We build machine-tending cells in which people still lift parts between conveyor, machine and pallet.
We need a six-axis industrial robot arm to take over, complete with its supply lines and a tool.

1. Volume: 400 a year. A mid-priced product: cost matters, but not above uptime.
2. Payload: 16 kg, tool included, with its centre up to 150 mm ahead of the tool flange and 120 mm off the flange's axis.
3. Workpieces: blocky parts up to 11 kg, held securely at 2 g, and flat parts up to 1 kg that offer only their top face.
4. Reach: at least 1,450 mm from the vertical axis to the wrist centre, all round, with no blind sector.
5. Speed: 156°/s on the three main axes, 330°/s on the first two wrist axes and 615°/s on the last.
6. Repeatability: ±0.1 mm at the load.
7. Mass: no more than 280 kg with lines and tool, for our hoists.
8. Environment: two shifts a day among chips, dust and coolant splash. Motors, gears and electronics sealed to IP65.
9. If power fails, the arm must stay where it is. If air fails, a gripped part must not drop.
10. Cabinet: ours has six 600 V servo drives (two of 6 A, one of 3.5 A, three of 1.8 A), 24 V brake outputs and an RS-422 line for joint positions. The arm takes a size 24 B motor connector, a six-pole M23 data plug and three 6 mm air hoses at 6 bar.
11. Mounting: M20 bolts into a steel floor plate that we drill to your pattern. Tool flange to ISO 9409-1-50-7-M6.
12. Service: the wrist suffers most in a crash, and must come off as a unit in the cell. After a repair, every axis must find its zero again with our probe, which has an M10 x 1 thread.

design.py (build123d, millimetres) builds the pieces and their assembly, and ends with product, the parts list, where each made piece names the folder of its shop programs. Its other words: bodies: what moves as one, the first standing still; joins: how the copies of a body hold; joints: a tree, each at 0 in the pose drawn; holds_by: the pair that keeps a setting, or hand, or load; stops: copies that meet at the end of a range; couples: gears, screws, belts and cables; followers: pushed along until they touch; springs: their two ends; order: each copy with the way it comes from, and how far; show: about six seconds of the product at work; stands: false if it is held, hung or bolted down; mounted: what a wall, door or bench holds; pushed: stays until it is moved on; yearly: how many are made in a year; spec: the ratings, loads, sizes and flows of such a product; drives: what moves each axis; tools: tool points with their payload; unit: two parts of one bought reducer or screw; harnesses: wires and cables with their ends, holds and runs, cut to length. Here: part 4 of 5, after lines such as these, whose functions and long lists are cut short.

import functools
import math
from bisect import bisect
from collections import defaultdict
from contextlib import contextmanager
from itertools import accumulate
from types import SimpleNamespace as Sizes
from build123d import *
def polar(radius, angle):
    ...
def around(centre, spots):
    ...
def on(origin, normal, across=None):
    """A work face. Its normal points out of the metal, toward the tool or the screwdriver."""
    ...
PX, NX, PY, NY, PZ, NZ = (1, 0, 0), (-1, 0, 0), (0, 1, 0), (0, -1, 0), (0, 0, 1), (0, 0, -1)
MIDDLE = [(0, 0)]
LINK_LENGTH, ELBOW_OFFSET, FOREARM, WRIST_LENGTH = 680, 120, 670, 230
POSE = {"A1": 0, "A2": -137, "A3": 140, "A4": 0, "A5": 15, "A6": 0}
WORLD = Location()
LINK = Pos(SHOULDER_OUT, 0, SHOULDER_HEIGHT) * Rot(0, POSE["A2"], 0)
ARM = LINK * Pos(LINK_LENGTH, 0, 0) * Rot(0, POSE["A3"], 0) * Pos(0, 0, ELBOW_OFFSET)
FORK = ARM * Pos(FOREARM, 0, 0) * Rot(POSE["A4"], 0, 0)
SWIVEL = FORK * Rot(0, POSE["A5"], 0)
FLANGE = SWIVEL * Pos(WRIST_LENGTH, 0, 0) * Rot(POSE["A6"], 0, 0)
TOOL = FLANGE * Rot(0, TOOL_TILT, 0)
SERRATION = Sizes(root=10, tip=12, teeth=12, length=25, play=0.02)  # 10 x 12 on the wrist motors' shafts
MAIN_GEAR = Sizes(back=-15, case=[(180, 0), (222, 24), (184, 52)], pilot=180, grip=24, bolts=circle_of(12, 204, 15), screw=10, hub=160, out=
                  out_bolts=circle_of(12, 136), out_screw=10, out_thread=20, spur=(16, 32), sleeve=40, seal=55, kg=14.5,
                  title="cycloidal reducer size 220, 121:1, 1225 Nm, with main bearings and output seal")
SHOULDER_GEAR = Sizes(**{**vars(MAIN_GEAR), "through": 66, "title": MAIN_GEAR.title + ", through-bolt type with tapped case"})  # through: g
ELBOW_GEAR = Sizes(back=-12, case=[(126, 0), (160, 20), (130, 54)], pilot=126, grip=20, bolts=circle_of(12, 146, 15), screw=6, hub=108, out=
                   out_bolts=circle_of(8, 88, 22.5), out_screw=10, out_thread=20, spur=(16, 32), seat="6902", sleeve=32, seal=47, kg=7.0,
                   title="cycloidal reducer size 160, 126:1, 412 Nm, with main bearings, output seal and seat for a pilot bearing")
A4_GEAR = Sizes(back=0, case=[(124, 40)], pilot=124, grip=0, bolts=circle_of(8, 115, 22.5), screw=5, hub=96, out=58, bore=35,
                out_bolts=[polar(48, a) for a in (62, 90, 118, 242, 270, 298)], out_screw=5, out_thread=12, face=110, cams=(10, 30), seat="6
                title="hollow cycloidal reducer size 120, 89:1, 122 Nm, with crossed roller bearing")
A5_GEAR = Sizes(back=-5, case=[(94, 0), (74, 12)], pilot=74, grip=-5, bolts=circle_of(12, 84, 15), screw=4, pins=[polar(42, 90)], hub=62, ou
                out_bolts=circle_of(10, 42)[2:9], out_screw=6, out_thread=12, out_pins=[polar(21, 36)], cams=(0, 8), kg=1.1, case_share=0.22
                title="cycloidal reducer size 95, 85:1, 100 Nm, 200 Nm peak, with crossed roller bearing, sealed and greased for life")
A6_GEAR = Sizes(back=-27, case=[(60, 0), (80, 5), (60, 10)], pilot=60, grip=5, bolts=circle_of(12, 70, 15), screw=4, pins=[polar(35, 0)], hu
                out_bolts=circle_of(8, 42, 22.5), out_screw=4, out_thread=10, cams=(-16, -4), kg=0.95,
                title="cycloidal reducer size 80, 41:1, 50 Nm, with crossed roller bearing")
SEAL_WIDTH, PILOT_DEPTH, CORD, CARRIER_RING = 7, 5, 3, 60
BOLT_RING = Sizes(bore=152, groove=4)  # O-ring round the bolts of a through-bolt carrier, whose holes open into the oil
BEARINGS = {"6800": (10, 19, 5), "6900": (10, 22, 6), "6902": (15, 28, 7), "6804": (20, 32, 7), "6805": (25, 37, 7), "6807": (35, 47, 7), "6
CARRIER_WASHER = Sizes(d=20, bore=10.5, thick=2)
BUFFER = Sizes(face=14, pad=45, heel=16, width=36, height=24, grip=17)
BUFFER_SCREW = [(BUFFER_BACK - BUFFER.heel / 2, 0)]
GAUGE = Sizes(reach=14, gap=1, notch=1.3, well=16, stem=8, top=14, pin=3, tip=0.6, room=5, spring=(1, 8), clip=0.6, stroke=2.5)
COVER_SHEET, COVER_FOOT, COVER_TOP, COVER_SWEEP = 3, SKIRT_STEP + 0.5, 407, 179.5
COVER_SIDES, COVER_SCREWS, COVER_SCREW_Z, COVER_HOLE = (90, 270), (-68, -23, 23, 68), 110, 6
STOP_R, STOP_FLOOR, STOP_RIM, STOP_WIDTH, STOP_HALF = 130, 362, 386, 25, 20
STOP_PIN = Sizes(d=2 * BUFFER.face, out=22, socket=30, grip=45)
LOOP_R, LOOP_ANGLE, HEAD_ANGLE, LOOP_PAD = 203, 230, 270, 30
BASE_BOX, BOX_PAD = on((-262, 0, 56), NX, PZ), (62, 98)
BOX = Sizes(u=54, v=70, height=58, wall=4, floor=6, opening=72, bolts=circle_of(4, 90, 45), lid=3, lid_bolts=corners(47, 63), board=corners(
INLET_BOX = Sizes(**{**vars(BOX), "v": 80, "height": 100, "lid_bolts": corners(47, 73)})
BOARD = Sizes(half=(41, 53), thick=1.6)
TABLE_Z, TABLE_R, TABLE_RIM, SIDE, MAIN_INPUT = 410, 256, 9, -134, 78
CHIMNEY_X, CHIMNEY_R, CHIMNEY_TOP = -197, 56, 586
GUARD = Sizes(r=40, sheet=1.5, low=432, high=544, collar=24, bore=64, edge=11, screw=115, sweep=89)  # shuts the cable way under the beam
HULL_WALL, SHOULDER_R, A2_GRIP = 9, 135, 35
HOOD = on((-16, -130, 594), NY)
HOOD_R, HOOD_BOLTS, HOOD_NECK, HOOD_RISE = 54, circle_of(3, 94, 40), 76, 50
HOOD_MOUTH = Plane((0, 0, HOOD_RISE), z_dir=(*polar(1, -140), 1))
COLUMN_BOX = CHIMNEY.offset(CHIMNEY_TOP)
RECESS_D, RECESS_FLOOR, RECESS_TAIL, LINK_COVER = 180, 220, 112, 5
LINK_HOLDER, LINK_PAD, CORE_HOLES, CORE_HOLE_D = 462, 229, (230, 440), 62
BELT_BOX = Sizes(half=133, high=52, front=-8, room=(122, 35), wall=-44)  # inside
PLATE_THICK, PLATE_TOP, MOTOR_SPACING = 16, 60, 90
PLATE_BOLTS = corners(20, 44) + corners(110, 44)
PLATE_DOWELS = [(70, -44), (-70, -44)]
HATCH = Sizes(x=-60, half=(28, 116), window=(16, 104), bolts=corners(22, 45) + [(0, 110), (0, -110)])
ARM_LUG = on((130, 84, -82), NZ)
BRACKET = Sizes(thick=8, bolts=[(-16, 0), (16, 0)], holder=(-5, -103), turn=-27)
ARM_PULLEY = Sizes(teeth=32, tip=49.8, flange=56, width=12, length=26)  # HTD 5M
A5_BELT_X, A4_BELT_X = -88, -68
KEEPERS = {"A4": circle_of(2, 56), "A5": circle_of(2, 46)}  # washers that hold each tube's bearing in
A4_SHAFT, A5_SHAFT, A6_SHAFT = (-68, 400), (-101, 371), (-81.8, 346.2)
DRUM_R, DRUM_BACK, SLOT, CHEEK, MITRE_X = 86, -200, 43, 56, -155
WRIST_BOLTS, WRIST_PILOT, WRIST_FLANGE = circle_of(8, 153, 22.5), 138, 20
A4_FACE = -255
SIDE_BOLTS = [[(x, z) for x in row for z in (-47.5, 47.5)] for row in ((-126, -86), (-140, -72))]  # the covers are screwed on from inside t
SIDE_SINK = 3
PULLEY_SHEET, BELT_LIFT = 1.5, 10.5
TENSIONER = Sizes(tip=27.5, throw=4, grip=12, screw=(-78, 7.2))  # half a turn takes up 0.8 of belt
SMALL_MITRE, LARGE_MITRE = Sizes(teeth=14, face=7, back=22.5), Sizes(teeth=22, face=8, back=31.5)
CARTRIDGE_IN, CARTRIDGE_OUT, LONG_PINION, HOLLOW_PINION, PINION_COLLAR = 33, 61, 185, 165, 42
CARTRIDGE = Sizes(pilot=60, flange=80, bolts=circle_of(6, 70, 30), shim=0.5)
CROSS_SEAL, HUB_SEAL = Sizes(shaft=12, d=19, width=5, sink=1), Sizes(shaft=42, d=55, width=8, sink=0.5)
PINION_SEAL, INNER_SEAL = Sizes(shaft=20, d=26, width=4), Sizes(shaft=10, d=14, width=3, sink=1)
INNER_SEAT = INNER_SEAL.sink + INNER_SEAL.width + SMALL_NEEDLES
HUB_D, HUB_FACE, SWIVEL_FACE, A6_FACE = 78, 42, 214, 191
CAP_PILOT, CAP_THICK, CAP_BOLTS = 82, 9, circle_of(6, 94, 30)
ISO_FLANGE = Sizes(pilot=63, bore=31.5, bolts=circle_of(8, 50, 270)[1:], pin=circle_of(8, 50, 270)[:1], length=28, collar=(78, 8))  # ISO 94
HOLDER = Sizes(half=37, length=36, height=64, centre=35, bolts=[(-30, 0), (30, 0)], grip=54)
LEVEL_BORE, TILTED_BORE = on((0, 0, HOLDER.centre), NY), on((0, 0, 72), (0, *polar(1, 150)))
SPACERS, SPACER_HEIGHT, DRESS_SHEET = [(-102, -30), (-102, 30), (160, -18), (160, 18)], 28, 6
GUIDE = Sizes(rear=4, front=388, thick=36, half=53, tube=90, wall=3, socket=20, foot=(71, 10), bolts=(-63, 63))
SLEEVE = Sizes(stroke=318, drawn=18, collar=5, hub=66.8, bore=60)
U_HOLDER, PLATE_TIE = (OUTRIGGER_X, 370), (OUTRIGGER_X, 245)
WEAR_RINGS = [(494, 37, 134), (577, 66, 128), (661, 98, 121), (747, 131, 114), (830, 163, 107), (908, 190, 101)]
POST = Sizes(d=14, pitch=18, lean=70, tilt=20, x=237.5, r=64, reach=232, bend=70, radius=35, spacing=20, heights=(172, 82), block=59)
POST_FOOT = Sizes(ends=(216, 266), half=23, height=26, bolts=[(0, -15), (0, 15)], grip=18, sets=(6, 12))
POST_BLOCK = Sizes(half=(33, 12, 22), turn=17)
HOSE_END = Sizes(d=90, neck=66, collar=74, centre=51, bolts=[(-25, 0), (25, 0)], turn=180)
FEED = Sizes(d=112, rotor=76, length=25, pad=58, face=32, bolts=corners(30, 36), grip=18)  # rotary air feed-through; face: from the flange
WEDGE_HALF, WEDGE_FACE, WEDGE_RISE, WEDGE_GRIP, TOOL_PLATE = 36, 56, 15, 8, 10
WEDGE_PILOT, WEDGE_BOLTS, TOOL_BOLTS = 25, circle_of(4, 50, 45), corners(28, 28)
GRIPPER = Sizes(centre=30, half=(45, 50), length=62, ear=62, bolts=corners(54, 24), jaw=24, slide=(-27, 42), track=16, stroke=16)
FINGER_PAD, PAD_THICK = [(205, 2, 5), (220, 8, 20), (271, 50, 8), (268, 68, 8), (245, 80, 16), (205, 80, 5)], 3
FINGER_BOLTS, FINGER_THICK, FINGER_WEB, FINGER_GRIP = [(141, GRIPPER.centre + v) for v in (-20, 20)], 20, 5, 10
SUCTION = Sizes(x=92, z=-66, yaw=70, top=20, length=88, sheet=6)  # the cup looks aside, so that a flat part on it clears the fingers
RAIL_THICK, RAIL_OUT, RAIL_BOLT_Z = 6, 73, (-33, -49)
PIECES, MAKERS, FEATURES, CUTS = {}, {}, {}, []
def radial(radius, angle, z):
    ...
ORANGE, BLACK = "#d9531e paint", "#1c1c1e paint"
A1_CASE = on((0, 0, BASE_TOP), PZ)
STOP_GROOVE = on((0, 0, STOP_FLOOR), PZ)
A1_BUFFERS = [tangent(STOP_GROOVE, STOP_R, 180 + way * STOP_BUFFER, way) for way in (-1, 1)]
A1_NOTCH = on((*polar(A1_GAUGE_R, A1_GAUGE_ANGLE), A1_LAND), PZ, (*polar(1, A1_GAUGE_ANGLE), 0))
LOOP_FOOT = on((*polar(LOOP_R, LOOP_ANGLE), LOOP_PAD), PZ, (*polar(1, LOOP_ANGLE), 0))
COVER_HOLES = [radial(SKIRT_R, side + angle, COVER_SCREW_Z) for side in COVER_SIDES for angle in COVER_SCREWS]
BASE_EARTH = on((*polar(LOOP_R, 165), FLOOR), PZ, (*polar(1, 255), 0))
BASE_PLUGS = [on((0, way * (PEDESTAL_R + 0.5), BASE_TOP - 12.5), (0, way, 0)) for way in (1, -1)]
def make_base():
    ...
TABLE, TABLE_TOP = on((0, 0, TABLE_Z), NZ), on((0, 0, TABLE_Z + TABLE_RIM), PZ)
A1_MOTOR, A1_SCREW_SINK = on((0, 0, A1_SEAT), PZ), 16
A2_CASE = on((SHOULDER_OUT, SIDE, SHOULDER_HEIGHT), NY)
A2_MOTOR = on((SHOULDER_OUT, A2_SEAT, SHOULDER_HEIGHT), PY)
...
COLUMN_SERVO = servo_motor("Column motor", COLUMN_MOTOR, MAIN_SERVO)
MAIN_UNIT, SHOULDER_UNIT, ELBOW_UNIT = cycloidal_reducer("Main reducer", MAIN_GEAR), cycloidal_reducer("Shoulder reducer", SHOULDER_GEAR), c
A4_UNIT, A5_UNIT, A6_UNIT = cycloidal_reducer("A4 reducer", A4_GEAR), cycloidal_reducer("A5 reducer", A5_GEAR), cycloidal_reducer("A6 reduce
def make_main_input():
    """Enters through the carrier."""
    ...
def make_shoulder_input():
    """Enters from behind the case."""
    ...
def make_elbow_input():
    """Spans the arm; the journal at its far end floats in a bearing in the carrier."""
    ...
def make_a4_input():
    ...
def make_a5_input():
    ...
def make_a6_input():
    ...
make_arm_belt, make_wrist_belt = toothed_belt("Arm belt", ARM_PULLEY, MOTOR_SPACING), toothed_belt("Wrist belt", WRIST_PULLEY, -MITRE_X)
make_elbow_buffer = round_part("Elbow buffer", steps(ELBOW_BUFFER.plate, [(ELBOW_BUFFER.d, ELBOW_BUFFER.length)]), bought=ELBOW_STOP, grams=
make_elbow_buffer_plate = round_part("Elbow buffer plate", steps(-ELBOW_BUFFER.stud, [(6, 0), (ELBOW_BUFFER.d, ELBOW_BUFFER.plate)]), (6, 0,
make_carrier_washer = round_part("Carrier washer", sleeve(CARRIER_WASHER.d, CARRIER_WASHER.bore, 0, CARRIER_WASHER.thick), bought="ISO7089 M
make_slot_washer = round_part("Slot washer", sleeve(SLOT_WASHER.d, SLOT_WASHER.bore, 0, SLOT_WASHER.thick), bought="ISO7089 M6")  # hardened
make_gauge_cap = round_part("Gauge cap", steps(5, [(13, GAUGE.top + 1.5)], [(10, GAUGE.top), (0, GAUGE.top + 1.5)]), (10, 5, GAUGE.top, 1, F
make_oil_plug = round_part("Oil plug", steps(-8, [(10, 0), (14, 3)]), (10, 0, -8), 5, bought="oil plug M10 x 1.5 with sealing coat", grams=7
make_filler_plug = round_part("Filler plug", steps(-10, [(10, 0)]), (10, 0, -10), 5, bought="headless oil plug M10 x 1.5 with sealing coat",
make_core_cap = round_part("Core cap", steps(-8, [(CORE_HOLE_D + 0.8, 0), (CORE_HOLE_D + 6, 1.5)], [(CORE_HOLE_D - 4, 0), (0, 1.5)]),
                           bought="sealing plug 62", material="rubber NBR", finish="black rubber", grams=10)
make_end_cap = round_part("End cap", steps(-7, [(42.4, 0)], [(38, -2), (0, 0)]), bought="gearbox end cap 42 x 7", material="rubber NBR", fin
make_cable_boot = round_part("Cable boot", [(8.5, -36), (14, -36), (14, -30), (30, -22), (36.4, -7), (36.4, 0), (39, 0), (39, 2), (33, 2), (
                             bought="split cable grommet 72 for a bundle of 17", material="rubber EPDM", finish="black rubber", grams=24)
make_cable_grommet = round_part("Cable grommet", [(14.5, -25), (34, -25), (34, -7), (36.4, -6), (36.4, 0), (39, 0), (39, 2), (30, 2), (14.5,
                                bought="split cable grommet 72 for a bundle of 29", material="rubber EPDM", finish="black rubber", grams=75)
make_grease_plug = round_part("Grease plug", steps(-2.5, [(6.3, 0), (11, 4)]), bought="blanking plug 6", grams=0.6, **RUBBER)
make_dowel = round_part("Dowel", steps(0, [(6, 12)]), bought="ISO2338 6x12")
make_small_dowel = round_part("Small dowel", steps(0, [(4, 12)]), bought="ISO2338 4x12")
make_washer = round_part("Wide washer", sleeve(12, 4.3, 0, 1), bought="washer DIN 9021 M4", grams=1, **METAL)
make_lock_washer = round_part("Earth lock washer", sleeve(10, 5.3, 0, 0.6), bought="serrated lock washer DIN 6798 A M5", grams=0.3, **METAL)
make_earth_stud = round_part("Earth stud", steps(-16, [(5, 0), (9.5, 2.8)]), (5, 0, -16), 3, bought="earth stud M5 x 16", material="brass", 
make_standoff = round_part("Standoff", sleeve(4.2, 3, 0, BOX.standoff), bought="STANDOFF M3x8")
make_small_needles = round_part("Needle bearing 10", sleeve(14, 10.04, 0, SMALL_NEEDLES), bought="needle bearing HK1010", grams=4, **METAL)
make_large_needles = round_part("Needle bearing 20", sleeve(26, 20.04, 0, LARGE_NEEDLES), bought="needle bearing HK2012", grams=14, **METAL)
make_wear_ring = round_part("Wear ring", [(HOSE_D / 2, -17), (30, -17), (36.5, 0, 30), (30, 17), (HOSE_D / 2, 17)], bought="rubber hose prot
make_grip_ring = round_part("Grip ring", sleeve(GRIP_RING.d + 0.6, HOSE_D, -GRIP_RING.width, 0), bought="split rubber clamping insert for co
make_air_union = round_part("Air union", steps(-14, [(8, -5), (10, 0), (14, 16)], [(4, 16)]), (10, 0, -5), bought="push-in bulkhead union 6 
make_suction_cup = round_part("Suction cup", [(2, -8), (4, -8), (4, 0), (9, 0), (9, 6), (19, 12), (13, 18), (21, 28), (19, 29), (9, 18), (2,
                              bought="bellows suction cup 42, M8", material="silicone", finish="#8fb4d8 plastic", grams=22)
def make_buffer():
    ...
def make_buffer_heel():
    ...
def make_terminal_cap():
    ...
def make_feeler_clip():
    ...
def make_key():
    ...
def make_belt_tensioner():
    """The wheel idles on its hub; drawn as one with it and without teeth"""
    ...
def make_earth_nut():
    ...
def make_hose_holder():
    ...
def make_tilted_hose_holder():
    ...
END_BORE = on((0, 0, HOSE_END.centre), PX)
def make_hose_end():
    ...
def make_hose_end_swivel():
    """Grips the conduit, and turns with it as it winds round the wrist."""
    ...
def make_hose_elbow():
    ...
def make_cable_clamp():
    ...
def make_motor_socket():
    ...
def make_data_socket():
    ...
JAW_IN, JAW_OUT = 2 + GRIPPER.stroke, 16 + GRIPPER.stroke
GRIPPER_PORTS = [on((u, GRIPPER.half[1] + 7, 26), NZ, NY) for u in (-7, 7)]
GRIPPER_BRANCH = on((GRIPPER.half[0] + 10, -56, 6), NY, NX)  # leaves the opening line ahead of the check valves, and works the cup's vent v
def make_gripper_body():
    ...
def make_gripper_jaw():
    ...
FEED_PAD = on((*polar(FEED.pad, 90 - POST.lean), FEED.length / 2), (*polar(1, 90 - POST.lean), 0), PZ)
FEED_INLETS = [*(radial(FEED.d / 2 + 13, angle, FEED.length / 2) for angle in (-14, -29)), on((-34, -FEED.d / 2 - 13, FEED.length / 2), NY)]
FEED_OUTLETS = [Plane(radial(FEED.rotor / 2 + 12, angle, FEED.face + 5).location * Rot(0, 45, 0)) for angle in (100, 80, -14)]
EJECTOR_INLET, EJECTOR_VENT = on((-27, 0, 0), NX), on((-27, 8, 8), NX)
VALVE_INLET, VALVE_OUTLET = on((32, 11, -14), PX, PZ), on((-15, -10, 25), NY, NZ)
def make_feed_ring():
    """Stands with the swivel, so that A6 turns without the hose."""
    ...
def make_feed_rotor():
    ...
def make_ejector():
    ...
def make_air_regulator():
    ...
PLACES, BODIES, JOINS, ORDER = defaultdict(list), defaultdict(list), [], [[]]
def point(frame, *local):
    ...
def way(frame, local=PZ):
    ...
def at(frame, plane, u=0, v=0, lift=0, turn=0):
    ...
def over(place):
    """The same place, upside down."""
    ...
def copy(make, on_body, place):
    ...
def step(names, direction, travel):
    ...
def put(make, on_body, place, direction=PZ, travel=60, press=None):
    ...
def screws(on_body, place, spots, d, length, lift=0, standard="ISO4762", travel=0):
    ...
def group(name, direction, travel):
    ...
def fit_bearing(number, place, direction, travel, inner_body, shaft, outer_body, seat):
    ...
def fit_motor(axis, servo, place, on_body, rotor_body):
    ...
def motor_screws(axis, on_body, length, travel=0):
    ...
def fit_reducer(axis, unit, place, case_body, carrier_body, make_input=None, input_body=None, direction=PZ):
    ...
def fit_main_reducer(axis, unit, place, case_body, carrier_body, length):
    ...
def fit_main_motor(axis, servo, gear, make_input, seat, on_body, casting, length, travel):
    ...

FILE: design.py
def carrier_screws(on_body, place, gear, length, sink, travel):
    step([copy(make_carrier_washer, on_body, place * Pos(u, v, -sink)) for u, v in gear.out_bolts], way(place), travel + 30)
    screws(on_body, place, gear.out_bolts, gear.out_screw, length, CARRIER_WASHER.thick - sink, travel=travel)


def fit_bonded(make_metal, make_rubber, on_body, place):
    metal, rubber = step([copy(make, on_body, place) for make in (make_metal, make_rubber)], way(place), 60)
    JOINS.append([rubber, metal, "glue"])
    return rubber


def fit_buffer(on_body, seat):
    name = fit_bonded(make_buffer_heel, make_buffer, on_body, seat.location)
    screws(on_body, seat.location, BUFFER_SCREW, 6, 30, BUFFER.grip, travel=20)
    return name


def fit_gauge(axis, on_body, place, travel=60):
    with group(f"{axis} gauge", way(place), travel):
        cartridge_name = put(make_gauge_cartridge, on_body, place)
        spring = put(make_feeler_spring, on_body, place * Pos(0, 0, GAUGE.spring[0]), travel=30)
        pin = put(make_feeler_pin, f"{axis} feeler", place, travel=40)
        clip = put(make_feeler_clip, f"{axis} feeler", place * Pos(0, 0, -GAUGE.stem - GAUGE.clip), NX, 20)
    put(make_gauge_cap, on_body, place, travel=travel)
    GAUGES[axis] = Sizes(on=on_body, place=place, cartridge=cartridge_name, spring=spring, pin=pin, clip=clip)


def fit_holder(name, on_body, place, length=65, travel=60, make=make_hose_holder, bore=LEVEL_BORE):
    HOLDS[name] = {"by": put(make, on_body, place, travel=travel), "at": point(place, *bore.origin), "along": way(at(place, bore), NZ)}
    screws(on_body, place, HOLDER.bolts, 6, length, HOLDER.grip, travel=travel)


def fit_box(make, on_body, place):
    name = put(make, on_body, place)
    screws(on_body, place, BOX.bolts, 5, 12, BOX.floor, travel=INLET_BOX.height)
    return name


def fit_earth_screw(on_body, place, travel=40):
    put(make_lock_washer, on_body, place, travel=travel + 20)
    EARTHS[f"{on_body} earth"] = screws(on_body, place, MIDDLE, 5, 8, 1.4, travel=travel)[0], place


def fit_arm_pulley(make, on_body, place, direction, screw_r, screw_z=SET_SCREW_Z, length=6, press=None):
    name = put(make, on_body, place, direction, press=press)
    screws(on_body, at(place, radial(screw_r, 0, screw_z)), MIDDLE, 4, length, length, "ISO4026")
    return name


def fit_keepers(axis, wall):
    step([copy(make_washer, "arm", wall * Pos(*spot)) for spot in KEEPERS[axis]], way(wall), 70)
    screws("arm", wall, KEEPERS[axis], 4, 8, 1, "ISO7380", travel=50)


def fit_tube_key(on_body, tube, number):
    put(make_key, on_body, at(tube, radial(BEARINGS[number][0] / 2 - KEY.sink, 90, TUBE_KEY_Z)), travel=12)


def fit_dowels(make, on_body, place, spots, lift, into, travel=40):
    JOINS.extend([name, into, "press"] for name in step([copy(make, on_body, place * Pos(u, v, lift)) for u, v in spots], way(place), travel))


def fit_wrist_pulley(on_body, shaft):
    put(make_key, on_body, at(shaft, radial(KEY.floor, 0, KEY.at)), travel=12)
    PULLEY_FACES[on_body] = shaft * Pos(0, 0, PULLEY_END)
    return put(make_wrist_pulley, on_body, over(PULLEY_FACES[on_body]), NZ, 30)


def fit_cross_shaft(on_body, make_housing, make_gear, teeth, place, toward):
    """A mitre gear in its cartridge, turned so that a tooth faces its mate."""
    shaft = place * Rot(0, 0, toward + 180 / teeth)
    housing = put(make_housing, "fork", place)
    put(make_mesh_shim, "fork", place * Pos(0, 0, CHEEK), NZ, 40)
    rings = [fit_bearing("6900", place * Pos(0, 0, CARTRIDGE_IN), NZ, 30, on_body, None, "fork", housing)]
    put(lip_seal(CROSS_SEAL.shaft, CROSS_SEAL.d, CROSS_SEAL.width), "fork", over(place * Pos(0, 0, CROSS_SEAL_BACK)), NZ, 30, press=housing)
    put(make_bearing_spacer, on_body, place, travel=40)
    rings.append(fit_bearing("6900", place * Pos(0, 0, CARTRIDGE_OUT - 6), PZ, 30, on_body, None, "fork", housing))
    gear = put(make_gear, on_body, shaft, NZ)
    JOINS.extend([inner, gear, "press"] for inner, _ in rings)
    return Sizes(housing=housing, gear=gear, pulley=fit_wrist_pulley(on_body, shaft))


MOTORS, CARRIERS, INPUTS, HOLDS, PULLEYS, PULLEY_FACES, GAUGES, EARTHS = ({} for _ in range(8))

# Screws go in with thread locker, lids and covers on flange sealant, gears with oil or grease; none of these is drawn

# ---- Base and A1
base = put(make_base, "base", WORLD)
for plug in BASE_PLUGS:
    put(make_oil_plug, "base", plug.location)
a1_buffers = [fit_buffer("base", seat) for seat in A1_BUFFERS]
notch_post = put(make_notch_post, "base", A1_NOTCH.location, press=base)
trailing_stop = put(make_trailing_stop, "trailing stop", STOP_GROOVE.location)
fit_holder("loop foot", "base", LOOP_FOOT.location, travel=360)
fit_earth_screw("base", BASE_EARTH.location, 400)
fit_main_reducer("A1", MAIN_UNIT, A1_CASE.location, "base", "column", 40)
with group("column", list(PZ), 120):
    column = put(make_column, "column", WORLD)
    stop_pin = put(make_stop_pin, "column", at(WORLD, TABLE, STOP_R))
    screws("column", TABLE.location, [(STOP_R, 0)], 6, 55, STOP_PIN.grip - STOP_PIN.socket)
    put(o_ring(CARRIER_RING), "column", at(WORLD, A1_CASE, lift=MAIN_GEAR.out + 0.4 * CORD), NZ)
    put(make_filler_plug, "column", at(WORLD, A1_FILLER, lift=-FILLER_SINK - 2), travel=80)
    fit_holder("loop head", "column", LOOP_HEAD.location)
    table_unions = step([copy(make_air_union, "column", at(WORLD, TABLE_TOP, *spot)) for spot in TABLE_UNIONS], list(PZ), 420)
carrier_screws("column", A1_MOTOR.location, MAIN_GEAR, 35, A1_SCREW_SINK, 380)
fit_main_motor("A1", COLUMN_SERVO, MAIN_GEAR, make_main_input, at(WORLD, A1_MOTOR, turn=180), "column", column, 30, 480)
fit_gauge("A1", "column", A1_GAUGE.location)

# ---- A2 and the link arm
put(o_ring(SHOULDER_GEAR.pilot), "column", at(WORLD, A2_CASE, lift=-0.4 * CORD))
for seat in A2_BUFFERS:
    fit_buffer("column", seat)
step([copy(make_oil_plug, "column", at(WORLD, A2_MOTOR, *spot)) for spot in A2_PLUGS], list(PY), 360)
with group("link arm", list(NY), 140):
    link_arm = put(make_link_arm, "link arm", LINK)
    for x, bore in ((0, BOLT_RING.bore), (LINK_LENGTH, CARRIER_RING)):
        put(o_ring(bore), "link arm", at(LINK, on((x, -CUP_FLOOR, 0), PY), lift=-PILOT_DEPTH - 0.4 * CORD))
    for x in CORE_HOLES:
        put(make_core_cap, "link arm", at(LINK, LINK_INSIDE, x), press=link_arm)
    fit_gauge("A2", "link arm", at(LINK, A2_GAUGE), 110)
    fit_reducer("A2", SHOULDER_UNIT, A2_CASE.location, "column", "link arm", direction=NZ)
    PLACES[SHOULDER_UNIT.carrier.piece][-1] = a2_carrier = at(LINK, on((0, SIDE, 0), NY))
    screws("link arm", over(a2_carrier), SHOULDER_GEAR.out_bolts, 10, 90, SHOULDER_GEAR.through - SHOULDER_GEAR.out)
screws("column", over(A2_CASE.location), SHOULDER_GEAR.bolts, 10, 55, A2_GRIP, travel=340)
fit_main_motor("A2", MAIN_SERVO, SHOULDER_GEAR, make_shoulder_input, at(WORLD, A2_MOTOR, turn=180), "column", column, 30, 460)
fit_holder("shoulder", "link arm", at(LINK, LINK_HOLDERS[0]))
fit_holder("link", "link arm", at(LINK, LINK_HOLDERS[1]), make=make_tilted_hose_holder, bore=TILTED_BORE)

# ---- Arm with A3 and the wrist drive
with group("arm", list(PY), 140):
    arm_housing = put(make_arm_housing, "arm", ARM)
    fit_main_reducer("A3", ELBOW_UNIT, at(ARM, A3_CASE), "arm", "link arm", 30)
    PLACES[ELBOW_UNIT.carrier.piece][-1] = at(LINK, on((LINK_LENGTH, SIDE, 0), NY))
    fit_bearing(ELBOW_GEAR.seat, at(ARM, A3_CASE, lift=ELBOW_GEAR.out - BEARINGS[ELBOW_GEAR.seat][2]), PZ, 30, "A3 rotor", None, "link arm", CARRIERS["A3"])
    for seat in A3_BUFFERS:
        fit_bonded(make_elbow_buffer_plate, make_elbow_buffer, "arm", at(ARM, seat))
    for plug in A3_PLUGS:
        put(make_oil_plug, "arm", at(ARM, plug))
    fit_gauge("A3", "arm", at(ARM, A3_GAUGE), 270)
    fit_main_motor("A3", ELBOW_SERVO, ELBOW_GEAR, make_elbow_input, at(ARM, A3_MOTOR, turn=90), "arm", arm_housing, 25, 340)
    a4_tube, a5_tube = (at(ARM, on((ends[0], 0, 0), PX)) for ends in (A4_SHAFT, A5_SHAFT))
    with group("A4 shaft", way(ARM, NX), 520):
        a4_shaft = put(make_a4_shaft, "A4 shaft", a4_tube)
        fit_bearing("6807", at(ARM, on((BELT_BOX.wall, 0, 0), PX)), NZ, 50, "A4 shaft", a4_shaft, "arm", arm_housing)
        fit_tube_key("A4 shaft", a4_tube, "6807")
    fit_keepers("A4", at(ARM, on((BELT_BOX.wall, 0, 0), NX)))
    PULLEYS["A4 shaft"] = fit_arm_pulley(make_a4_shaft_pulley, "A4 shaft", at(ARM, on((A4_BELT_X, 0, 0), PX, PZ)), NZ, BEARINGS["6807"][0] / 2 + KEY.width - KEY.sink, length=4, press=a4_shaft)
    a4_belt = put(make_arm_belt, "arm", at(ARM, on((A4_BELT_X + 1.5, 0, 0), PX, NY)), NZ)
    fit_dowels(make_dowel, "arm", at(ARM, ARM_REAR), [(u, -v) for u, v in PLATE_DOWELS], -7, arm_housing)
    with group("A5 shaft", way(ARM, NX), 500):
        a5_shaft = put(make_a5_shaft, "A5 shaft", a5_tube)
        fit_tube_key("A5 shaft", a5_tube, "6805")
        PULLEYS["A5 shaft"] = put(make_a5_shaft_pulley, "A5 shaft", at(ARM, on((A5_BELT_X, 0, 0), PX, PZ)), NZ, press=a5_shaft)
        a5_belt = put(make_arm_belt, "arm", at(ARM, on((A5_BELT_X + 1.5, 0, 0), PX)), NZ)
        with group("motor plate", way(ARM, NX), 60):
            motor_plate = put(make_motor_plate, "arm", ARM)
            fit_bearing("6805", at(ARM, ARM_REAR), NZ, 30, "A5 shaft", a5_shaft, "arm", motor_plate)
            fit_keepers("A5", over(at(ARM, ARM_REAR)))
    screws("arm", at(ARM, WRIST_MOTORS), PLATE_BOLTS, 6, 20, -7)
    for axis, (y, _) in MOTOR_SPOTS.items():
        seat = at(ARM, on((WRIST_MOTORS.origin.X, y, 0), PX, NZ))
        with group(f"{axis} motor", way(ARM, NX), 480 if axis == "A6" else 80):
            fit_motor(axis, WRIST_SERVO, seat, "arm", "A6 shaft" if axis == "A6" else f"{axis} rotor")
            if axis == "A6":
                put(make_a6_shaft, "A6 shaft", at(ARM, on((A6_SHAFT[0], 0, 0), PX)))
            if axis == "A4":
                a4_drive = at(ARM, on((A4_BELT_X + ARM_PULLEY.width, y, 0), NX, PZ))
                PULLEYS["A4 rotor"] = fit_arm_pulley(make_motor_pulley, "A4 rotor", a4_drive, NZ, SERRATION.tip / 2)
            if axis == "A5":
                a5_drive = at(ARM, on((A5_BELT_X + ARM_PULLEY.width, y, 0), NX, PZ))
                PULLEYS["A5 rotor"] = fit_arm_pulley(make_a5_motor_pulley, "A5 rotor", a5_drive, NZ, SERRATION.tip / 2, FRONT_HUB.screw)
        motor_screws(axis, "arm", 20)
    put(make_hose_bracket, "arm", at(ARM, ARM_LUG))
    screws("arm", at(ARM, ARM_LUG), BRACKET.bolts, 6, 20, BRACKET.thick, travel=70)
    fit_holder("arm", "arm", at(ARM, ARM_LUG, *BRACKET.holder, BRACKET.thick, BRACKET.turn + 180), 60, 60, make_tilted_hose_holder, TILTED_BORE)
    clamp = at(ARM, ARM_TIE, turn=-15)
    fit_earth_screw("arm", at(ARM, ARM_EARTH))
    HOLDS["under elbow"] = {"by": put(make_cable_clamp, "arm", clamp), "at": point(clamp, -9.5, 0, 17), "along": way(clamp, PX)}
    screws("arm", clamp, MIDDLE, 5, 10, 4, "ISO7380", travel=40)
carrier_screws("link arm", at(LINK, LINK_RECESS), ELBOW_GEAR, 30, LINK_SCREW_SINK, 30)
put(make_link_cover, "link arm", at(LINK, LINK_RECESS))
screws("link arm", at(LINK, LINK_RECESS), HOLDER.bolts, 6, 16, LINK_COVER, "ISO10642")
PIECES[screw(6, 16, "ISO10642").piece]["finish"] = ORANGE
fit_earth_screw("link arm", at(LINK, LINK_EARTH))
put(make_terminal_cap, "link arm", at(LINK, LINK_EARTH), press=EARTHS["link arm earth"][0])

# ---- Wrist
with group("wrist", way(ARM, PX), 150):
    wrist_seat, rearward = at(ARM, ARM_NOSE), at(FORK, on((MITRE_X, 0, 0), NX))
    wrist_housing = put(make_wrist_housing, "arm", wrist_seat)
    for plug in HOUSING_PLUGS:
        put(make_filler_plug, "arm", at(wrist_seat, plug, lift=-1))
    a4_seat = at(FORK, on((A4_FACE, 0, 0), PX))
    with group("A4 gear", way(a4_seat), 180):  # its bearings are pressed in on the bench
        fit_reducer("A4", A4_UNIT, a4_seat, "arm", "fork", make_a4_input, "A4 shaft")
        put(make_large_needles, "A4 shaft", a4_seat * Pos(0, 0, A4_INPUT_END + PINION_SEAL.width), NZ, press=INPUTS["A4"])
        with group("wrist inputs", way(FORK, PX), 180):
            hollow_pinion = put(make_hollow_pinion, "A5 shaft", rearward)
            fit_bearing("6804", rearward * Pos(0, 0, PINION_COLLAR), PZ, 140, "A5 shaft", hollow_pinion, "fork", CARRIERS["A4"])
            put(make_small_needles, "A5 shaft", rearward * Pos(0, 0, HOLLOW_PINION - INNER_SEAT), press=hollow_pinion)
            fit_bearing("6800", rearward * Pos(0, 0, CARTRIDGE_IN), NZ, 40, "A6 shaft", "Long pinion-1", "A5 shaft", hollow_pinion)
            inner_pinion = put(make_long_pinion, "A6 shaft", rearward, NZ, 190)
            put(lip_seal(INNER_SEAL.shaft, INNER_SEAL.d, INNER_SEAL.width, "FKM"), "A5 shaft", over(rearward * Pos(0, 0, HOLLOW_PINION - INNER_SEAL.sink)), NZ, press=hollow_pinion)
        put(lip_seal(PINION_SEAL.shaft, PINION_SEAL.d, PINION_SEAL.width, "FKM"), "A4 shaft", a4_seat * Pos(0, 0, A4_INPUT_END), NZ, press=INPUTS["A4"])
    screws("arm", over(a4_seat), A4_GEAR.bolts, 5, 20, HOUSING_WALL, travel=60)
    put(lip_seal(A4_GEAR.bore, INPUT_SEAL, SEAL_WIDTH), "arm", wrist_seat * Pos(0, 0, HOUSING_REAR), NZ, 100, press=wrist_housing)
    put(lip_seal(A4_GEAR.face, 130, 8), "arm", over(wrist_seat * Pos(0, 0, WRIST_FLANGE)), NZ, press=wrist_housing)
    fork = put(make_fork, "fork", FORK, PX)
    screws("fork", at(FORK, FORK_SCREW_SEAT), A4_GEAR.out_bolts, 5, 25, travel=240)
    fit_gauge("A4", "fork", at(FORK, A4_GAUGE), 270)
    for plug in FORK_PLUGS:
        put(make_filler_plug, "fork", at(FORK, plug))
    for seat in A5_BUFFERS:
        fit_bonded(make_elbow_buffer_plate, make_elbow_buffer, "fork", at(FORK, seat))
    with group("swivel", way(FORK, PX), 130):
        swivel = put(make_swivel, "swivel", SWIVEL)
        forward = at(SWIVEL, on((0, 0, 0), PX, NY))
        with group("A6 pinion", way(SWIVEL, NX), 250):
            last_pinion = put(make_long_pinion, "A6 input", forward)
            fit_bearing("6900", forward * Pos(0, 0, CARTRIDGE_IN), PZ, 170, "A6 input", last_pinion, "swivel", swivel)
        put(make_end_cap, "swivel", at(SWIVEL, SWIVEL_REAR), press=swivel)
        fit_reducer("A6", A6_UNIT, at(SWIVEL, A6_CASE), "swivel", "flange", make_a6_input, "A6 input")
        screws("swivel", at(SWIVEL, A6_CASE), A6_GEAR.bolts, 4, 16, A6_GEAR.grip, travel=10)
        fit_dowels(make_small_dowel, "swivel", at(SWIVEL, A6_CASE), A6_GEAR.pins, -7, swivel)
        flange_face = at(FLANGE, on((0, 0, 0), PX))
        tool_flange = put(make_tool_flange, "flange", flange_face)
        screws("flange", flange_face, A6_GEAR.out_bolts, 4, 16, 10 - ISO_FLANGE.length)
        seal_cap = put(make_seal_cap, "swivel", at(SWIVEL, SWIVEL_FRONT))
        screws("swivel", at(SWIVEL, SWIVEL_FRONT), CAP_BOLTS, 4, 12, 4.5)
        put(lip_seal(ISO_FLANGE.pilot, 75, 6), "swivel", over(at(SWIVEL, SWIVEL_FRONT, lift=9)), NZ, press=seal_cap)
        fit_gauge("A6", "swivel", at(SWIVEL, A6_GAUGE))
        for plug in HUB_PLUGS + HEAD_PLUGS:
            put(make_filler_plug, "swivel", at(SWIVEL, plug, lift=-PLUG_SINK))
        fit_dowels(make_dowel, "swivel", at(SWIVEL, A5_CARRIER), A5_OUT_PINS, -6, swivel)
    fit_reducer("A5", A5_UNIT, over(at(FORK, CHEEKS[0])), "fork", "swivel", make_a5_input, "A5 input", NZ)
    PLACES[A5_UNIT.carrier.piece][-1] = over(at(SWIVEL, CHEEKS[0]))
    screws("fork", at(FORK, CHEEKS[0]), A5_GEAR.bolts, 4, 16, -A5_GEAR.back)
    fit_dowels(make_small_dowel, "fork", at(FORK, CHEEKS[0]), A5_PINS, -7, fork)
    screws("swivel", at(SWIVEL, SWIVEL_WALL), A5_GEAR.out_bolts, A5_GEAR.out_screw, 16, travel=100)
    put(lip_seal(HUB_SEAL.shaft, HUB_SEAL.d, HUB_SEAL.width), "swivel", over(at(SWIVEL, HUB_SHOULDER, lift=-HUB_SEAL.sink)), NZ, press=swivel)
    fit_gauge("A5", "fork", at(FORK, A5_GAUGE))
    a5_pulley = fit_wrist_pulley("A5 input", at(FORK, on((0, 0, 0), PY)))
    with group("trunnion", way(FORK, NY), 90):
        a6_idler = fit_cross_shaft("A6 idler", make_trunnion, make_small_cross_gear, SMALL_MITRE.teeth, at(FORK, on((0, 0, 0), NY)), -POSE["A5"])
        fit_bearing("6809", at(FORK, on((0, 7 - HUB_FACE, 0), NY)), NZ, 50, "fork", a6_idler.housing, "swivel", swivel)
    with group("A6 cartridge", way(FORK, NY), 90):
        a6_cross = fit_cross_shaft("A6 cross", make_bearing_cartridge, make_small_cross_gear, SMALL_MITRE.teeth, at(FORK, on((MITRE_X, 0, 0), NY)), 180)
    screws("fork", at(FORK, CHEEKS[1]), CARTRIDGE.bolts + around((MITRE_X, 0), CARTRIDGE.bolts), 4, 12, CARTRIDGE_OUT - CHEEK)
    with group("A5 cartridge", way(FORK, PY), 90):
        a5_cross = fit_cross_shaft("A5 cross", make_bearing_cartridge, make_large_cross_gear, LARGE_MITRE.teeth, at(FORK, on((MITRE_X, 0, 0), PY)), 180)
    screws("fork", at(FORK, CHEEKS[0], MITRE_X), CARTRIDGE.bolts, 4, 12, CARTRIDGE_OUT - CHEEK)
    wrist_belts = [put(make_wrist_belt, "fork", at(FORK, cheek, MITRE_X, lift=BELT_LIFT)) for cheek in CHEEKS]
    for on_body, face in PULLEY_FACES.items():
        put(make_pulley_flange, on_body, face, travel=20)
        screws(on_body, face, MIDDLE, 4, 8, PULLEY_SHEET, "ISO7380")
    for cheek in CHEEKS:
        idler = at(FORK, cheek, *TENSIONER.screw)
        put(make_belt_tensioner, "fork", idler)
        screws("fork", idler, MIDDLE, 5, 20, TENSIONER.grip)

for u, v in WRIST_BOLTS:
    aside = way(wrist_seat, (2 * u, 0, 0) if abs(u) > abs(v) else (0, 2 * v, 0))
    ORDER[-1].append({"put": [copy(screw(6, 25), "arm", wrist_seat * Pos(u, v, WRIST_FLANGE - 7))], "path": [way(wrist_seat, (0, 0, 75)), aside]})
put(make_belt_cover, "arm", at(ARM, HATCH_FACE))  # open until now, so that the tubes can be turned to meet their hexagons
screws("arm", at(ARM, HATCH_FACE), HATCH.bolts, 4, 10, BOX.lid, "ISO7380")
for make, turn, cheek, bolts in zip((make_gauge_side_cover, make_wrist_cover), (0, 180), CHEEKS, SIDE_BOLTS):
    put(make, "fork", FORK * Rot(turn, 0, 0), PY)
    inside = over(at(FORK, cheek))
    for u, v in bolts:
        ORDER[-1].append({"put": [copy(screw(4, 16, "ISO7380"), "fork", inside * Pos(u, v, CHEEK - SLOT - SIDE_SINK))], "path": [way(inside, (0, 0, 30)), way(inside, (0, 2 * v, 0))]})

# ---- Boxes
HOLDS["elbow fitting"] = {"by": put(make_hose_elbow, "column", HOOD.location), "at": point(at(HOOD.location, HOOD_MOUTH), 0, 0, HOOD_NECK - 10), "along": way(at(HOOD.location, HOOD_MOUTH))}
screws("column", HOOD.location, HOOD_BOLTS, 5, 16, 8, travel=100)
connector_box = fit_box(make_connector_box, "base", BASE_BOX.location)
grommet = at(WORLD, BASE_BOX, lift=BOX.floor)
put(make_cable_grommet, "base", grommet, travel=140, press=connector_box)
HOLDS["base box"] = {"at": point(grommet, 0, 0, -20), "along": way(grommet)}  # the bundle slides in the grommet when the plate is drawn off
converter_box = fit_box(make_junction_box, "column", COLUMN_BOX.location)
boot = at(WORLD, COLUMN_BOX, lift=BOX.floor)
put(make_cable_boot, "column", boot, travel=110, press=converter_box)
HOLDS["converter"] = {"at": point(boot, 0, 0, -27), "along": way(boot)}  # the soft boot rolls up with the bundle when the lid is lifted

# ---- Tool
put(make_dowel, "flange", flange_face * Pos(*ISO_FLANGE.pin[0], -6), press=tool_flange)
feed_seat = at(SWIVEL, SWIVEL_FRONT, lift=CAP_THICK)
feed_ring, feed_rotor = step([copy(make_feed_ring, "swivel", feed_seat), copy(make_feed_rotor, "flange", flange_face)], way(flange_face), 60)
screws("swivel", feed_seat, FEED.bolts, 5, 25, FEED.grip)
put(make_tool_wedge, "flange", FLANGE, PX)
screws("flange", flange_face, WEDGE_BOLTS, 6, 50, FEED.face + WEDGE_GRIP, travel=30)
put(make_tool_plate, "flange", at(TOOL, PLATE_FRONT, lift=-TOOL_PLATE))
screws("flange", at(FLANGE, WEDGE_TOP), TOOL_BOLTS, 5, 20, TOOL_PLATE, "ISO10642")
gripper = at(TOOL, PLATE_FRONT, 0, GRIPPER.centre)
gripper_body, *jaws = step([copy(make_gripper_body, "flange", gripper), copy(make_gripper_jaw, "far jaw", gripper), copy(make_gripper_jaw, "near jaw", gripper * Rot(0, 0, 180))], way(gripper), 60)
screws("flange", gripper, GRIPPER.bolts, 6, 20, 10, travel=80)
for jaw, make, side in (("far jaw", make_far_finger, 1), ("near jaw", make_finger, -1)):
    jaw_face = at(TOOL, on((0, side * JAW_OUT, 0), (0, side, 0)))
    with group(f"{jaw} finger", way(jaw_face), 60):
        blade = put(make, jaw, jaw_face)
        JOINS.append([put(make_finger_pad, jaw, at(TOOL, on((0, side * (JAW_OUT - PAD_THICK / 2) + PAD_THICK / 2, 0), NY)), (0, 0, side), 20), blade, "glue"])
    screws(jaw, jaw_face, [(u, -side * w) for u, w in FINGER_BOLTS], 6, 20, FINGER_GRIP)
suction = TOOL * Pos(SUCTION.x, 0, SUCTION.z) * Rot(0, 0, -SUCTION.yaw)
with group("suction unit", way(TOOL, NZ), 90):
    put(make_ejector_plate, "flange", TOOL * Pos(0, 0, PLATE_FOOT - SUCTION.sheet))
    ejector = put(make_ejector, "flange", suction, NZ)
    screws("flange", suction, EJECTOR_BOLTS, 5, 16, SUCTION.top + SUCTION.sheet)
    put(make_suction_cup, "flange", at(suction, on((SUCTION.length, 0, 0), PX)))
screws("flange", at(TOOL, on((0, 0, PLATE_FOOT), NZ)), [(u, -v) for u, v in FOOT_BOLTS], 5, 16, SUCTION.sheet, travel=40)
rail_seat = at(SWIVEL, on((0, -FEED.d / 2 - 1, 0), NY))
valve = rail_seat * Pos(0, 0, RAIL_OUT + RAIL_THICK) * VALVE_SEAT
rail_spacers = step([copy(make_rail_spacer, "swivel", rail_seat * Pos(*spot)) for spot in RAIL_BOLTS], way(rail_seat), 40)
with group("rail", way(rail_seat), 60):
    put(make_tool_rail, "swivel", rail_seat * Pos(0, 0, RAIL_OUT))
    regulator = put(make_air_regulator, "swivel", valve)
    screws("swivel", over(valve), [(u, -v) for u, v in VALVE_BOLTS], 4, 12, RAIL_THICK, "ISO7380")
screws("swivel", rail_seat, RAIL_BOLTS, 6, 90, RAIL_OUT + RAIL_THICK)

# ---- Hose package
post_foot = at(feed_seat, FEED_PAD)
posts = at(post_foot, POST_SOCKETS)
post_block = posts * upright(POST.reach) * Pos(0, 0, POST.block) * Rot(0, 0, POST_SKEW)
hose_end = at(post_block, BLOCK_SEAT)
end_axis = at(hose_end, END_BORE)
put(make_post_foot, "swivel", post_foot)
screws("swivel", post_foot, POST_FOOT.bolts, 6, 30, POST_FOOT.grip)
for make, (u, _), side, z in zip((make_hose_post, make_short_post), POST_SPOTS, (NX, PX), POST_FOOT.sets):
    short_post = put(make, "swivel", posts * Pos(u, 0))
    screws("swivel", at(posts, on((u + side[0] * POST.d / 2, 0, z), side)), MIDDLE, 6, 6, 6, "ISO4026")
with group("hose end", way(post_block), 170):
    put(make_post_block, "swivel", post_block)
    end_clamp, end_swivel = step([copy(make_hose_end, "swivel", hose_end), copy(make_hose_end_swivel, "hose swivel", end_axis)], way(hose_end), 40)
    screws("swivel", over(hose_end), HOSE_END.bolts, 6, 25, 2 * POST_BLOCK.half[1] - 8)
screws("swivel", at(post_block, BLOCK_BACK), BLOCK_BORES, 6, 6, 6 + POST.d / 2 - POST_BLOCK.half[1], "ISO4026")
HOLDS["hose end"] = {"by": end_swivel, "at": point(end_axis, 0, 0, 15), "along": way(end_axis)}
step([copy(make_spacer, "arm", at(ARM, ARM_PAD, *spot)) for spot in SPACERS], way(ARM), 40)
with group("hose plate", way(ARM), 120):
    hose_plate = put(make_hose_plate, "arm", at(ARM, ARM_PAD, lift=SPACER_HEIGHT))
    fit_holder("U bend", "arm", at(ARM, on((*U_HOLDER, DRESS_TOP - DRESS_SHEET), NZ, PY)), 60)
screws("arm", at(ARM, ARM_PAD), SPACERS, 6, 45, SPACER_HEIGHT + DRESS_SHEET)
guide, slider = (at(ARM, on((x, 0, GUIDE_Z), PX)) for x in (GUIDE_ENDS[0], GUIDE.rear + SLEEVE.drawn))
with group("hose guide", way(ARM), 60):
    rear_block = put(make_guide_block, "arm", at(ARM, on((GUIDE.rear, 0, GUIDE_Z), PX)))
    spring_tube = put(make_spring_tube, "arm", guide, press=rear_block)
    put(make_grease_plug, "arm", at(guide, GREASE_HOLE), press=spring_tube)
    put(make_guide_block, "arm", at(ARM, on((GUIDE.front, 0, GUIDE_Z), NX, NY)), NZ, press=spring_tube)
    with group("spring sleeve", way(guide), 400):
        spring_sleeve = put(make_spring_sleeve, "hose sleeve", slider)
        put(make_grip_ring, "hose sleeve", slider, NZ, press=spring_sleeve)
    return_spring = put(make_return_spring, "arm", slider * Pos(0, 0, SLEEVE.collar), travel=400)
    sleeve_stops = []
    for make, face in ((make_inlet_plate, on((GUIDE.rear, 0, GUIDE_Z), NX)), (make_guide_nozzle, on((GUIDE.front, 0, GUIDE_Z), PX))):
        sleeve_stops.append(put(make, "arm", at(ARM, face)))
        screws("arm", at(ARM, face), NOZZLE.bolts, 4, 20, NOZZLE.grip)
screws("arm", at(ARM, ARM_PAD), GUIDE_BOLTS, 5, 16, DRESS_TOP - PLATE_TOP + GUIDE.foot[1], travel=100)
# The rings close round the conduit once it is laid, and ride on it. Here they come before it and stand with the arm
HOSE_LINE = [(GUIDE.front, 0, GUIDE_Z), *WEAR_RINGS, point(ARM.inverse() * end_axis, 0, 0, -60)]
for before, here, after in zip(HOSE_LINE, HOSE_LINE[1:], HOSE_LINE[2:]):
    wear_ring = put(make_wear_ring, "arm", at(ARM, Plane(here, z_dir=Vector(after) - Vector(before))), travel=20)

# ---- Lids and covers, once the harness is laid
panel_face = at(WORLD, BASE_BOX, lift=INLET_BOX.height + PANEL.thick)
with group("connector plate", list(NX), 60):
    connector_plate = put(make_connector_plate, "base", at(WORLD, BASE_BOX, lift=INLET_BOX.height))
    motor_socket = put(make_motor_socket, "base", panel_face * Pos(*PANEL.motor))
    screws("base", panel_face, around(PANEL.motor, PANEL.motor_bolts), 4, 10, 4, "ISO7380", travel=20)
    data_socket = put(make_data_socket, "base", panel_face * Pos(*PANEL.data))
    screws("base", panel_face, around(PANEL.data, PANEL.data_bolts), 3, 8, 3, travel=20)
    air_unions = step([copy(make_air_union, "base", panel_face * Pos(*spot)) for spot in PANEL.air], list(NX), 50)
    earth_stud = put(make_earth_stud, "base", panel_face * Pos(*PANEL.earth), travel=30)
    earth_seat = over(panel_face * Pos(*PANEL.earth, -PANEL.thick))
    put(make_lock_washer, "base", earth_seat, travel=20)
    earth_nut = put(make_earth_nut, "base", earth_seat * Pos(0, 0, 1.4), travel=20)
screws("base", panel_face, INLET_BOX.lid_bolts, 4, 12)
lid_face = at(WORLD, COLUMN_BOX, lift=BOX.height + BOX.lid)
with group("converter", list(PZ), 60):
    lid = put(make_converter_lid, "column", at(WORLD, COLUMN_BOX, lift=BOX.height))
    JOINS.extend([name, lid, "press"] for name in step([copy(make_standoff, "column", over(lid_face) * Pos(*spot)) for spot in BOX.board], list(PZ), 20))
    board = put(make_resolver_board, "column", over(lid_face) * Pos(0, 0, BOX.standoff))
    screws("column", over(lid_face), BOX.board, 3, 8, BOX.standoff + BOARD.thick)
screws("column", lid_face, BOX.lid_bolts, 4, 10, 0, "ISO7380")
for place in (WORLD, over(Pos(0, 0, GUARD.low + GUARD.high))):
    put(make_cable_guard, "column", place, PY, 120)
for hole in sum(GUARD_HOLES, []):
    screws("column", hole.location, MIDDLE, 5, 10, GUARD.sheet, "ISO7380")
for side in COVER_SIDES:
    with group(f"base cover {side}", way(Rot(0, 0, side), PX), 300):
        shell = put(make_base_cover, "base", Rot(0, 0, side))
        JOINS.append([put(make_glide_liner, "base", Rot(0, 0, side), NX, 300), shell, "glue"])
for hole in COVER_HOLES:
    screws("base", hole.location, MIDDLE, 5, 10, COVER_SHEET, "ISO7380")


# ======== Wiring ========

SCREEN = ("SCREEN", "grey")  # the last pin of each end; on the round plugs it is the shell. Brake and signal cores are twisted pairs
POWER_CORES = [("U{}", "black"), ("V{}", "brown"), ("PE", "green-yellow"), ("W{}", "grey"), ("BRAKE{}", "red"), ("BRAKE_0V", "blue"), SCREEN]
RESOLVER_CORES = [("EXC_P", "white"), ("EXC_N", "brown"), ("SIN{}_P", "green"), ("SIN{}_N", "yellow"), ("COS{}_P", "grey"), ("COS{}_N", "pink"), ("TEMP{}", "blue"), ("GND", "red"), SCREEN]
DATA_CORES = [("+24V", "red"), ("GND", "blue"), ("RX_P", "white"), ("RX_N", "brown"), ("TX_N", "yellow"), ("TX_P", "green"), SCREEN]
AIR_HOSE, CONDUIT = {"kind": "blue PU hose 6x4", "d": 6}, "conduit 36"


def port(name, frame, spot, out, by="fitting", **words):
    return {"on": name, "by": by, "at": point(frame, *spot), "out": way(frame, out), **words}


def mouth_of(name, frame, plane):
    return port(name, at(frame, plane), (0, 0, 0), PZ)


def air_hose(name, start, length, spots, end):
    return {"name": name, "ends": {"in": start, "out": end}, "runs": [["in", length, *spots, "out"]], "cables": [{**AIR_HOSE, "from": "in", "to": "out"}]}


def path(frame, *spots):
    return [point(frame, *spot) for spot in spots]


def round_base(*spots, radius=LOOP_R):
    return path(WORLD, *[(*polar(radius, angle), z) for angle, z in spots])


ENDS = {"X31": port(data_socket, panel_face, (*PANEL.data, -8), NZ, "solder", row=way(panel_face, PX), pitch=2.5)}
LEADS = [{"kind": "6x0.14 screened robot cable", "d": 5.2, "from": "X31", "to": "J7",
          "cores": [[net, str(pin), str(pin), colour, 0.3] for pin, (net, colour) in enumerate(DATA_CORES, 1)]}]
for k in range(1, 8):
    ENDS[f"J{k}"] = {"board": board, "ref": f"J{k}", "out": list(NZ), "keyed": "numbered sleeve"}
for k, motor in enumerate(MOTORS.values(), 1):
    shell, section, across, amps = ("M23", 1, 9, 6 if k < 3 else 3.5) if k <= 3 else ("M17", 0.5, 7.4, 1.8)
    ENDS[f"X30 {k}"] = port(motor_socket, panel_face, (PANEL.motor[0], PANEL.module * (k - 3.5), -8), NZ, "ferrule", row=way(panel_face, PX), pitch=4.5)
    for name, mouth, cores in zip((f"XM{k}", f"XP{k}"), motor_sockets(motor.size), (POWER_CORES, RESOLVER_CORES)):
        ENDS[name] = port(motor.housing, at(motor.place, mouth), (0, 0, 0), PZ, f"{shell} {len(cores)}", keyed="numbered sleeve")
    LEADS += [{"kind": f"6x{section} screened robot cable 600 V", "d": across, "from": f"X30 {k}", "to": f"XM{k}",
               "cores": [[net.format(k), str(pin), str(pin), colour, amps if net[0] in "UVW" else 0.7 * net.startswith("BRAKE")] for pin, (net, colour) in enumerate(POWER_CORES, 1)]},
              {"kind": "8x0.14 screened robot cable", "d": 5.4, "from": f"J{k}", "to": f"XP{k}",
               "cores": [[net.format(k), str(pin), str(pin), colour, 0.03] for pin, (net, colour) in enumerate(RESOLVER_CORES, 1)]}]
WRIST_PORTS = [mouth_of(feed_ring, feed_seat, FEED_INLETS[0]), mouth_of(feed_ring, feed_seat, FEED_INLETS[1]), mouth_of(regulator, valve, VALVE_INLET)]
for k, (spot, inlet, place, union, outlet) in enumerate(zip(PANEL.air, air_unions, TABLE_UNIONS, table_unions, WRIST_PORTS), 1):
    ENDS[f"air {k}"], ENDS[f"tool {k}"] = port(inlet, panel_face, (*spot, -14), NZ), outlet
    ENDS[f"under table {k}"], ENDS[f"on table {k}"] = (port(union, TABLE_TOP.location, (*place, z), out) for z, out in ((-14, NZ), (16, PZ)))
    LEADS += [{**AIR_HOSE, "from": f"air {k}", "to": f"under table {k}"}, {**AIR_HOSE, "from": f"on table {k}", "to": f"tool {k}"}]

ENDS["X30 bond"] = port(motor_socket, panel_face, (PANEL.motor[0], -49, -8), NZ, "ferrule", row=way(panel_face, PX), pitch=7)
for name, (earth_screw, seat) in EARTHS.items():
    ENDS[name] = port(earth_screw, seat, (0, 0, 0.6), PX, "ring M5", row=way(seat))
EARTH_WIRE = "2.5 mm2 green-yellow flex"

for name, frame, spot, along in (("table", WORLD, (-48, -200, 373), (-0.98, 0.14, -0.1)), ("chimney", WORLD, (CHIMNEY_X + 26, 0, 498), (0.8, 0, 0.6)),
                                 ("well", WORLD, (5, 81, 520), PX), ("riser", WORLD, (-132, -160, 540), (-0.1, 0.3, 0.95)), ("hood", WORLD, (-66, -76, 562), (0.88, -0.4, 0.25)),
                                 ("flank", ARM, (99, 238, -123), (-0.38, 0.64, 0.67)), ("motors", ARM, (-90, -20, -150), (0.3, 0, -0.95))):
    HOLDS[name] = {"at": point(frame, *spot), "along": way(frame, along)}
HOLDS["outrigger"] = {"tie": hose_plate, "at": point(ARM, *PLATE_TIE, DRESS_TOP - DRESS_SHEET - 7), "along": way(ARM, PX)}
HOLDS["rail"] = {"tie": rail_spacers[1], "at": point(SWIVEL, FEED_X, -72, RAIL_BOLT_Z[1] - 11), "along": way(SWIVEL, NY)}
HOLDS["posts"] = {"tie": short_post, "at": point(posts, POST.pitch / 2, POST.d, 125), "along": way(posts, NZ)}
LOOP_LOW, LOOP_HIGH = LOOP_PAD + HOLDER.centre, TABLE_Z - HOLDER.centre
BASE_LOOP = round_base(*[(a, LOOP_LOW) for a in (270, 310, 350, 390)], (420, 108), (435, 220), (420, 332), *[(a, LOOP_HIGH) for a in (390, 350, 310)], radius=184)
SHOULDER_LOOP = path(WORLD, (-100, -335, 380), (140, -360, 205), (365, -310, 490))
ELBOW_LOOP = path(ARM, (121, -346, -210), (97, -394, -175), (132, -426, -185), (225, -400, -250), (280, -300, -308), (265, -162, -310), (224, -34, -276), (174, 87, -221))
HOSE_BEND = path(ARM, (10, 380, 61), (-100, 404, 78), (-195, 388, 93), (-258, 326, 100), (-291, 220, 115), (-294, 123, 123), (-257, 35, 137), (-196, 2, 144), (-115, 0, 148),
                 (GUIDE.rear, 0, GUIDE_Z), (200, 0, GUIDE_Z), (GUIDE.front, 0, GUIDE_Z), (490, 12, 144), (572, 40, 138), (656, 76, 130), (745, 116, 121), (831, 156, 112), (912, 189, 103))
RUNS = [
    *[[f"X30 {k}", length, "base box"] for k, length in enumerate((118, 113, 110, 110, 113, 118), 1)],
    *[[f"air {k}", length, "base box"] for k, length in enumerate((122, 113, 109), 1)],
    ["X31", 119, "base box"],
    ["X30 bond", 124, "base box"],
    ["base box", 110, "base earth"],
    {"via": ["base box", 205, *round_base((195, LOOP_LOW)), "loop foot"], "cover": "ties"},
    {"via": ["loop foot", 1370, *BASE_LOOP, "loop head"], "cover": CONDUIT},
    {"via": ["loop head", 48, "table", 385, *round_base((230, LOOP_HIGH - 15), (200, LOOP_HIGH - 8), (182, TABLE_Z + 10)), "chimney"], "cover": "ties"},
    *[["table", length, f"under table {k}"] for k, length in enumerate((48, 66, 85), 1)],
    *[[f"on table {k}", length, "riser"] for k, length in enumerate((135, 130, 125), 1)],
    {"via": ["riser", 295, [-134, -135, 610], [-124, -92, 655], [-114, -56, 630], [-102, -56, 585], "hood"], "cover": "ties"},
    ["chimney", 76, "converter"],
    *[["converter", length, f"J{k}"] for k, length in enumerate((70, 68, 68, 70, 68, 68, 69), 1)],
    ["well", 380, [58, 82, 562], [45, 84, 640], [0, 62, 712], [-52, 14, 730], "XM1"],
    ["well", 340, [42, 80, 560], [22, 80, 640], [-22, 58, 704], [-62, 28, 716], "XP1"],
    {"via": ["chimney", 215, [-85, 62, 520], "well"], "cover": "ties"},
    *[["well", length, [82, 40, 560], [90, 0, 620], [135, -2, z], end] for end, length, z in (("XM2", 320, 665), ("XP2", 340, 685))],
    {"via": ["chimney", 155, [-105, -46, 535], "hood", 205, [-16, -125, 594], "elbow fitting"], "cover": "ties"},
    {"via": ["elbow fitting", 1170, *SHOULDER_LOOP, "shoulder"], "cover": CONDUIT},
    {"via": ["shoulder", LINK_HOLDER + 9, "link"], "cover": CONDUIT},
    ["link", 210, *path(LINK, (545, -290, -60)), "link arm earth"],
    {"via": ["link", 1000, *ELBOW_LOOP, "arm"], "cover": CONDUIT},
    {"via": ["arm", 70, "flank", 490, *path(ARM, (76, 250, -62), (66, 205, -35), (66, 160, -75), (66, 125, -150), (62, 70, -200), (35, 5, -211)), "under elbow", 115, "motors"], "cover": "ties"},
    {"via": ["flank", 600, *path(ARM, (104, 275, -100), (170, 270, -140), (260, 180, -205), (330, 80, -195), (325, 15, -125)), "arm earth"], "cover": "sleeve"},
    *[["under elbow", length, *path(ARM, (-70, 30, -195)), end] for end, length in (("XM3", 265), ("XP3", 245))],
    *[["motors", length, end] for end, length in (("XM4", 145), ("XP4", 165), ("XM5", 195), ("XP5", 170), ("XM6", 140), ("XP6", 135))],
    {"via": ["flank", 290, *path(ARM, (76, 280, -60), (48, 262, 15), (60, 249, 66)), "outrigger", 250, *path(ARM, (185, 262, 72), (185, 352, 57)), "U bend"], "cover": "braid"},
    {"via": ["U bend", 2050, *HOSE_BEND, "hose end"], "cover": CONDUIT},
    {"via": ["hose end", 345, *path(SWIVEL, (418, 236, 182), (413, 256, 137), (362, 262, 94), (314, 230, 66)), "posts"], "cover": "sleeve"},
    *[["posts", length, f"tool {k}"] for k, length in enumerate((150, 165), 1)],
    ["posts", 305, *path(SWIVEL, (255, 105, -10), (240, 55, -52), (236, 0, -63)), "rail", 90, "tool 3"],
]
EARTH = {"X30 PE": port(motor_socket, panel_face, (PANEL.motor[0], 49, -8), NZ, "ferrule"),
         "stud": port(earth_stud, panel_face, (*PANEL.earth, -PANEL.thick - 0.6), NY, "ring M5", row=way(panel_face, NZ))}

# Supplies, all from the cabinet, which holds the six drives and the two-channel stop circuit that cuts them and drops the brakes:
#   600 V drive outputs at X30: A1 and A2 6 A (16 A peak), A3 3.5 A (9 A), A4 to A6 1.8 A (5 A), by cables XM1 to XM6
#   24 V brake outputs at X30: 0.7 A each, by two cores of XM1 to XM6
#   24 V, 0.3 A and the RS-422 line at X31: to J7 of the resolver board, which makes 5 V and 3.3 V
#   resolver and winding sensor of each motor: J1 to J6 of that board, by cables XP1 to XP6
#   earth at X30: to each motor, to the stud of the connector plate, and to screws of their own on base, link arm and arm
#   screens: motor cables from the clamps of X30 to the plug's shell; resolver and data cables from the shell to the board's SCREEN, which its posts join to the column
#   air at 6 bar, switched outside: gripper open (which also vents the suction cup), gripper shut, and ejector
HARNESSES = [
    {"name": "Robot harness", "after": wear_ring, "ends": ENDS, "holds": HOLDS, "runs": RUNS, "cables": LEADS,
     "wires": [["PE", f"X30 bond.{pin}", f"{name}.1", EARTH_WIRE] for pin, name in enumerate(EARTHS, 1)]},
    {"name": "Earth bond", "after": earth_nut, "ends": EARTH, "runs": [["X30 PE", 84, "stud"]], "wires": [["PE", "X30 PE.1", "stud.1", EARTH_WIRE]]},
    air_hose("Regulator hose", mouth_of(regulator, valve, VALVE_OUTLET), 280, path(SWIVEL, (111, -157, -139), (138, -135, -174), (193, -95, -152), (230, -55, -108)),
             mouth_of(feed_ring, feed_seat, FEED_INLETS[2])),
    air_hose("Ejector hose", mouth_of(feed_rotor, flange_face, FEED_OUTLETS[2]), 125, path(TOOL, (66, 72, -24), (72, 62, -60)), mouth_of(ejector, suction, EJECTOR_INLET)),
    air_hose("Vent hose", mouth_of(gripper_body, gripper, GRIPPER_BRANCH), 50, [], mouth_of(ejector, suction, EJECTOR_VENT)),
    *[air_hose(f"Gripper hose {k}", mouth_of(feed_rotor, flange_face, outlet), 82, [], mouth_of(gripper_body, gripper, inlet))
      for k, (outlet, inlet) in enumerate(zip(FEED_OUTLETS, GRIPPER_PORTS), 1)],
]


# ======== Joints and drives ========

SLEEVE_ENDS = [-SLEEVE.drawn, SLEEVE.stroke - SLEEVE.drawn]
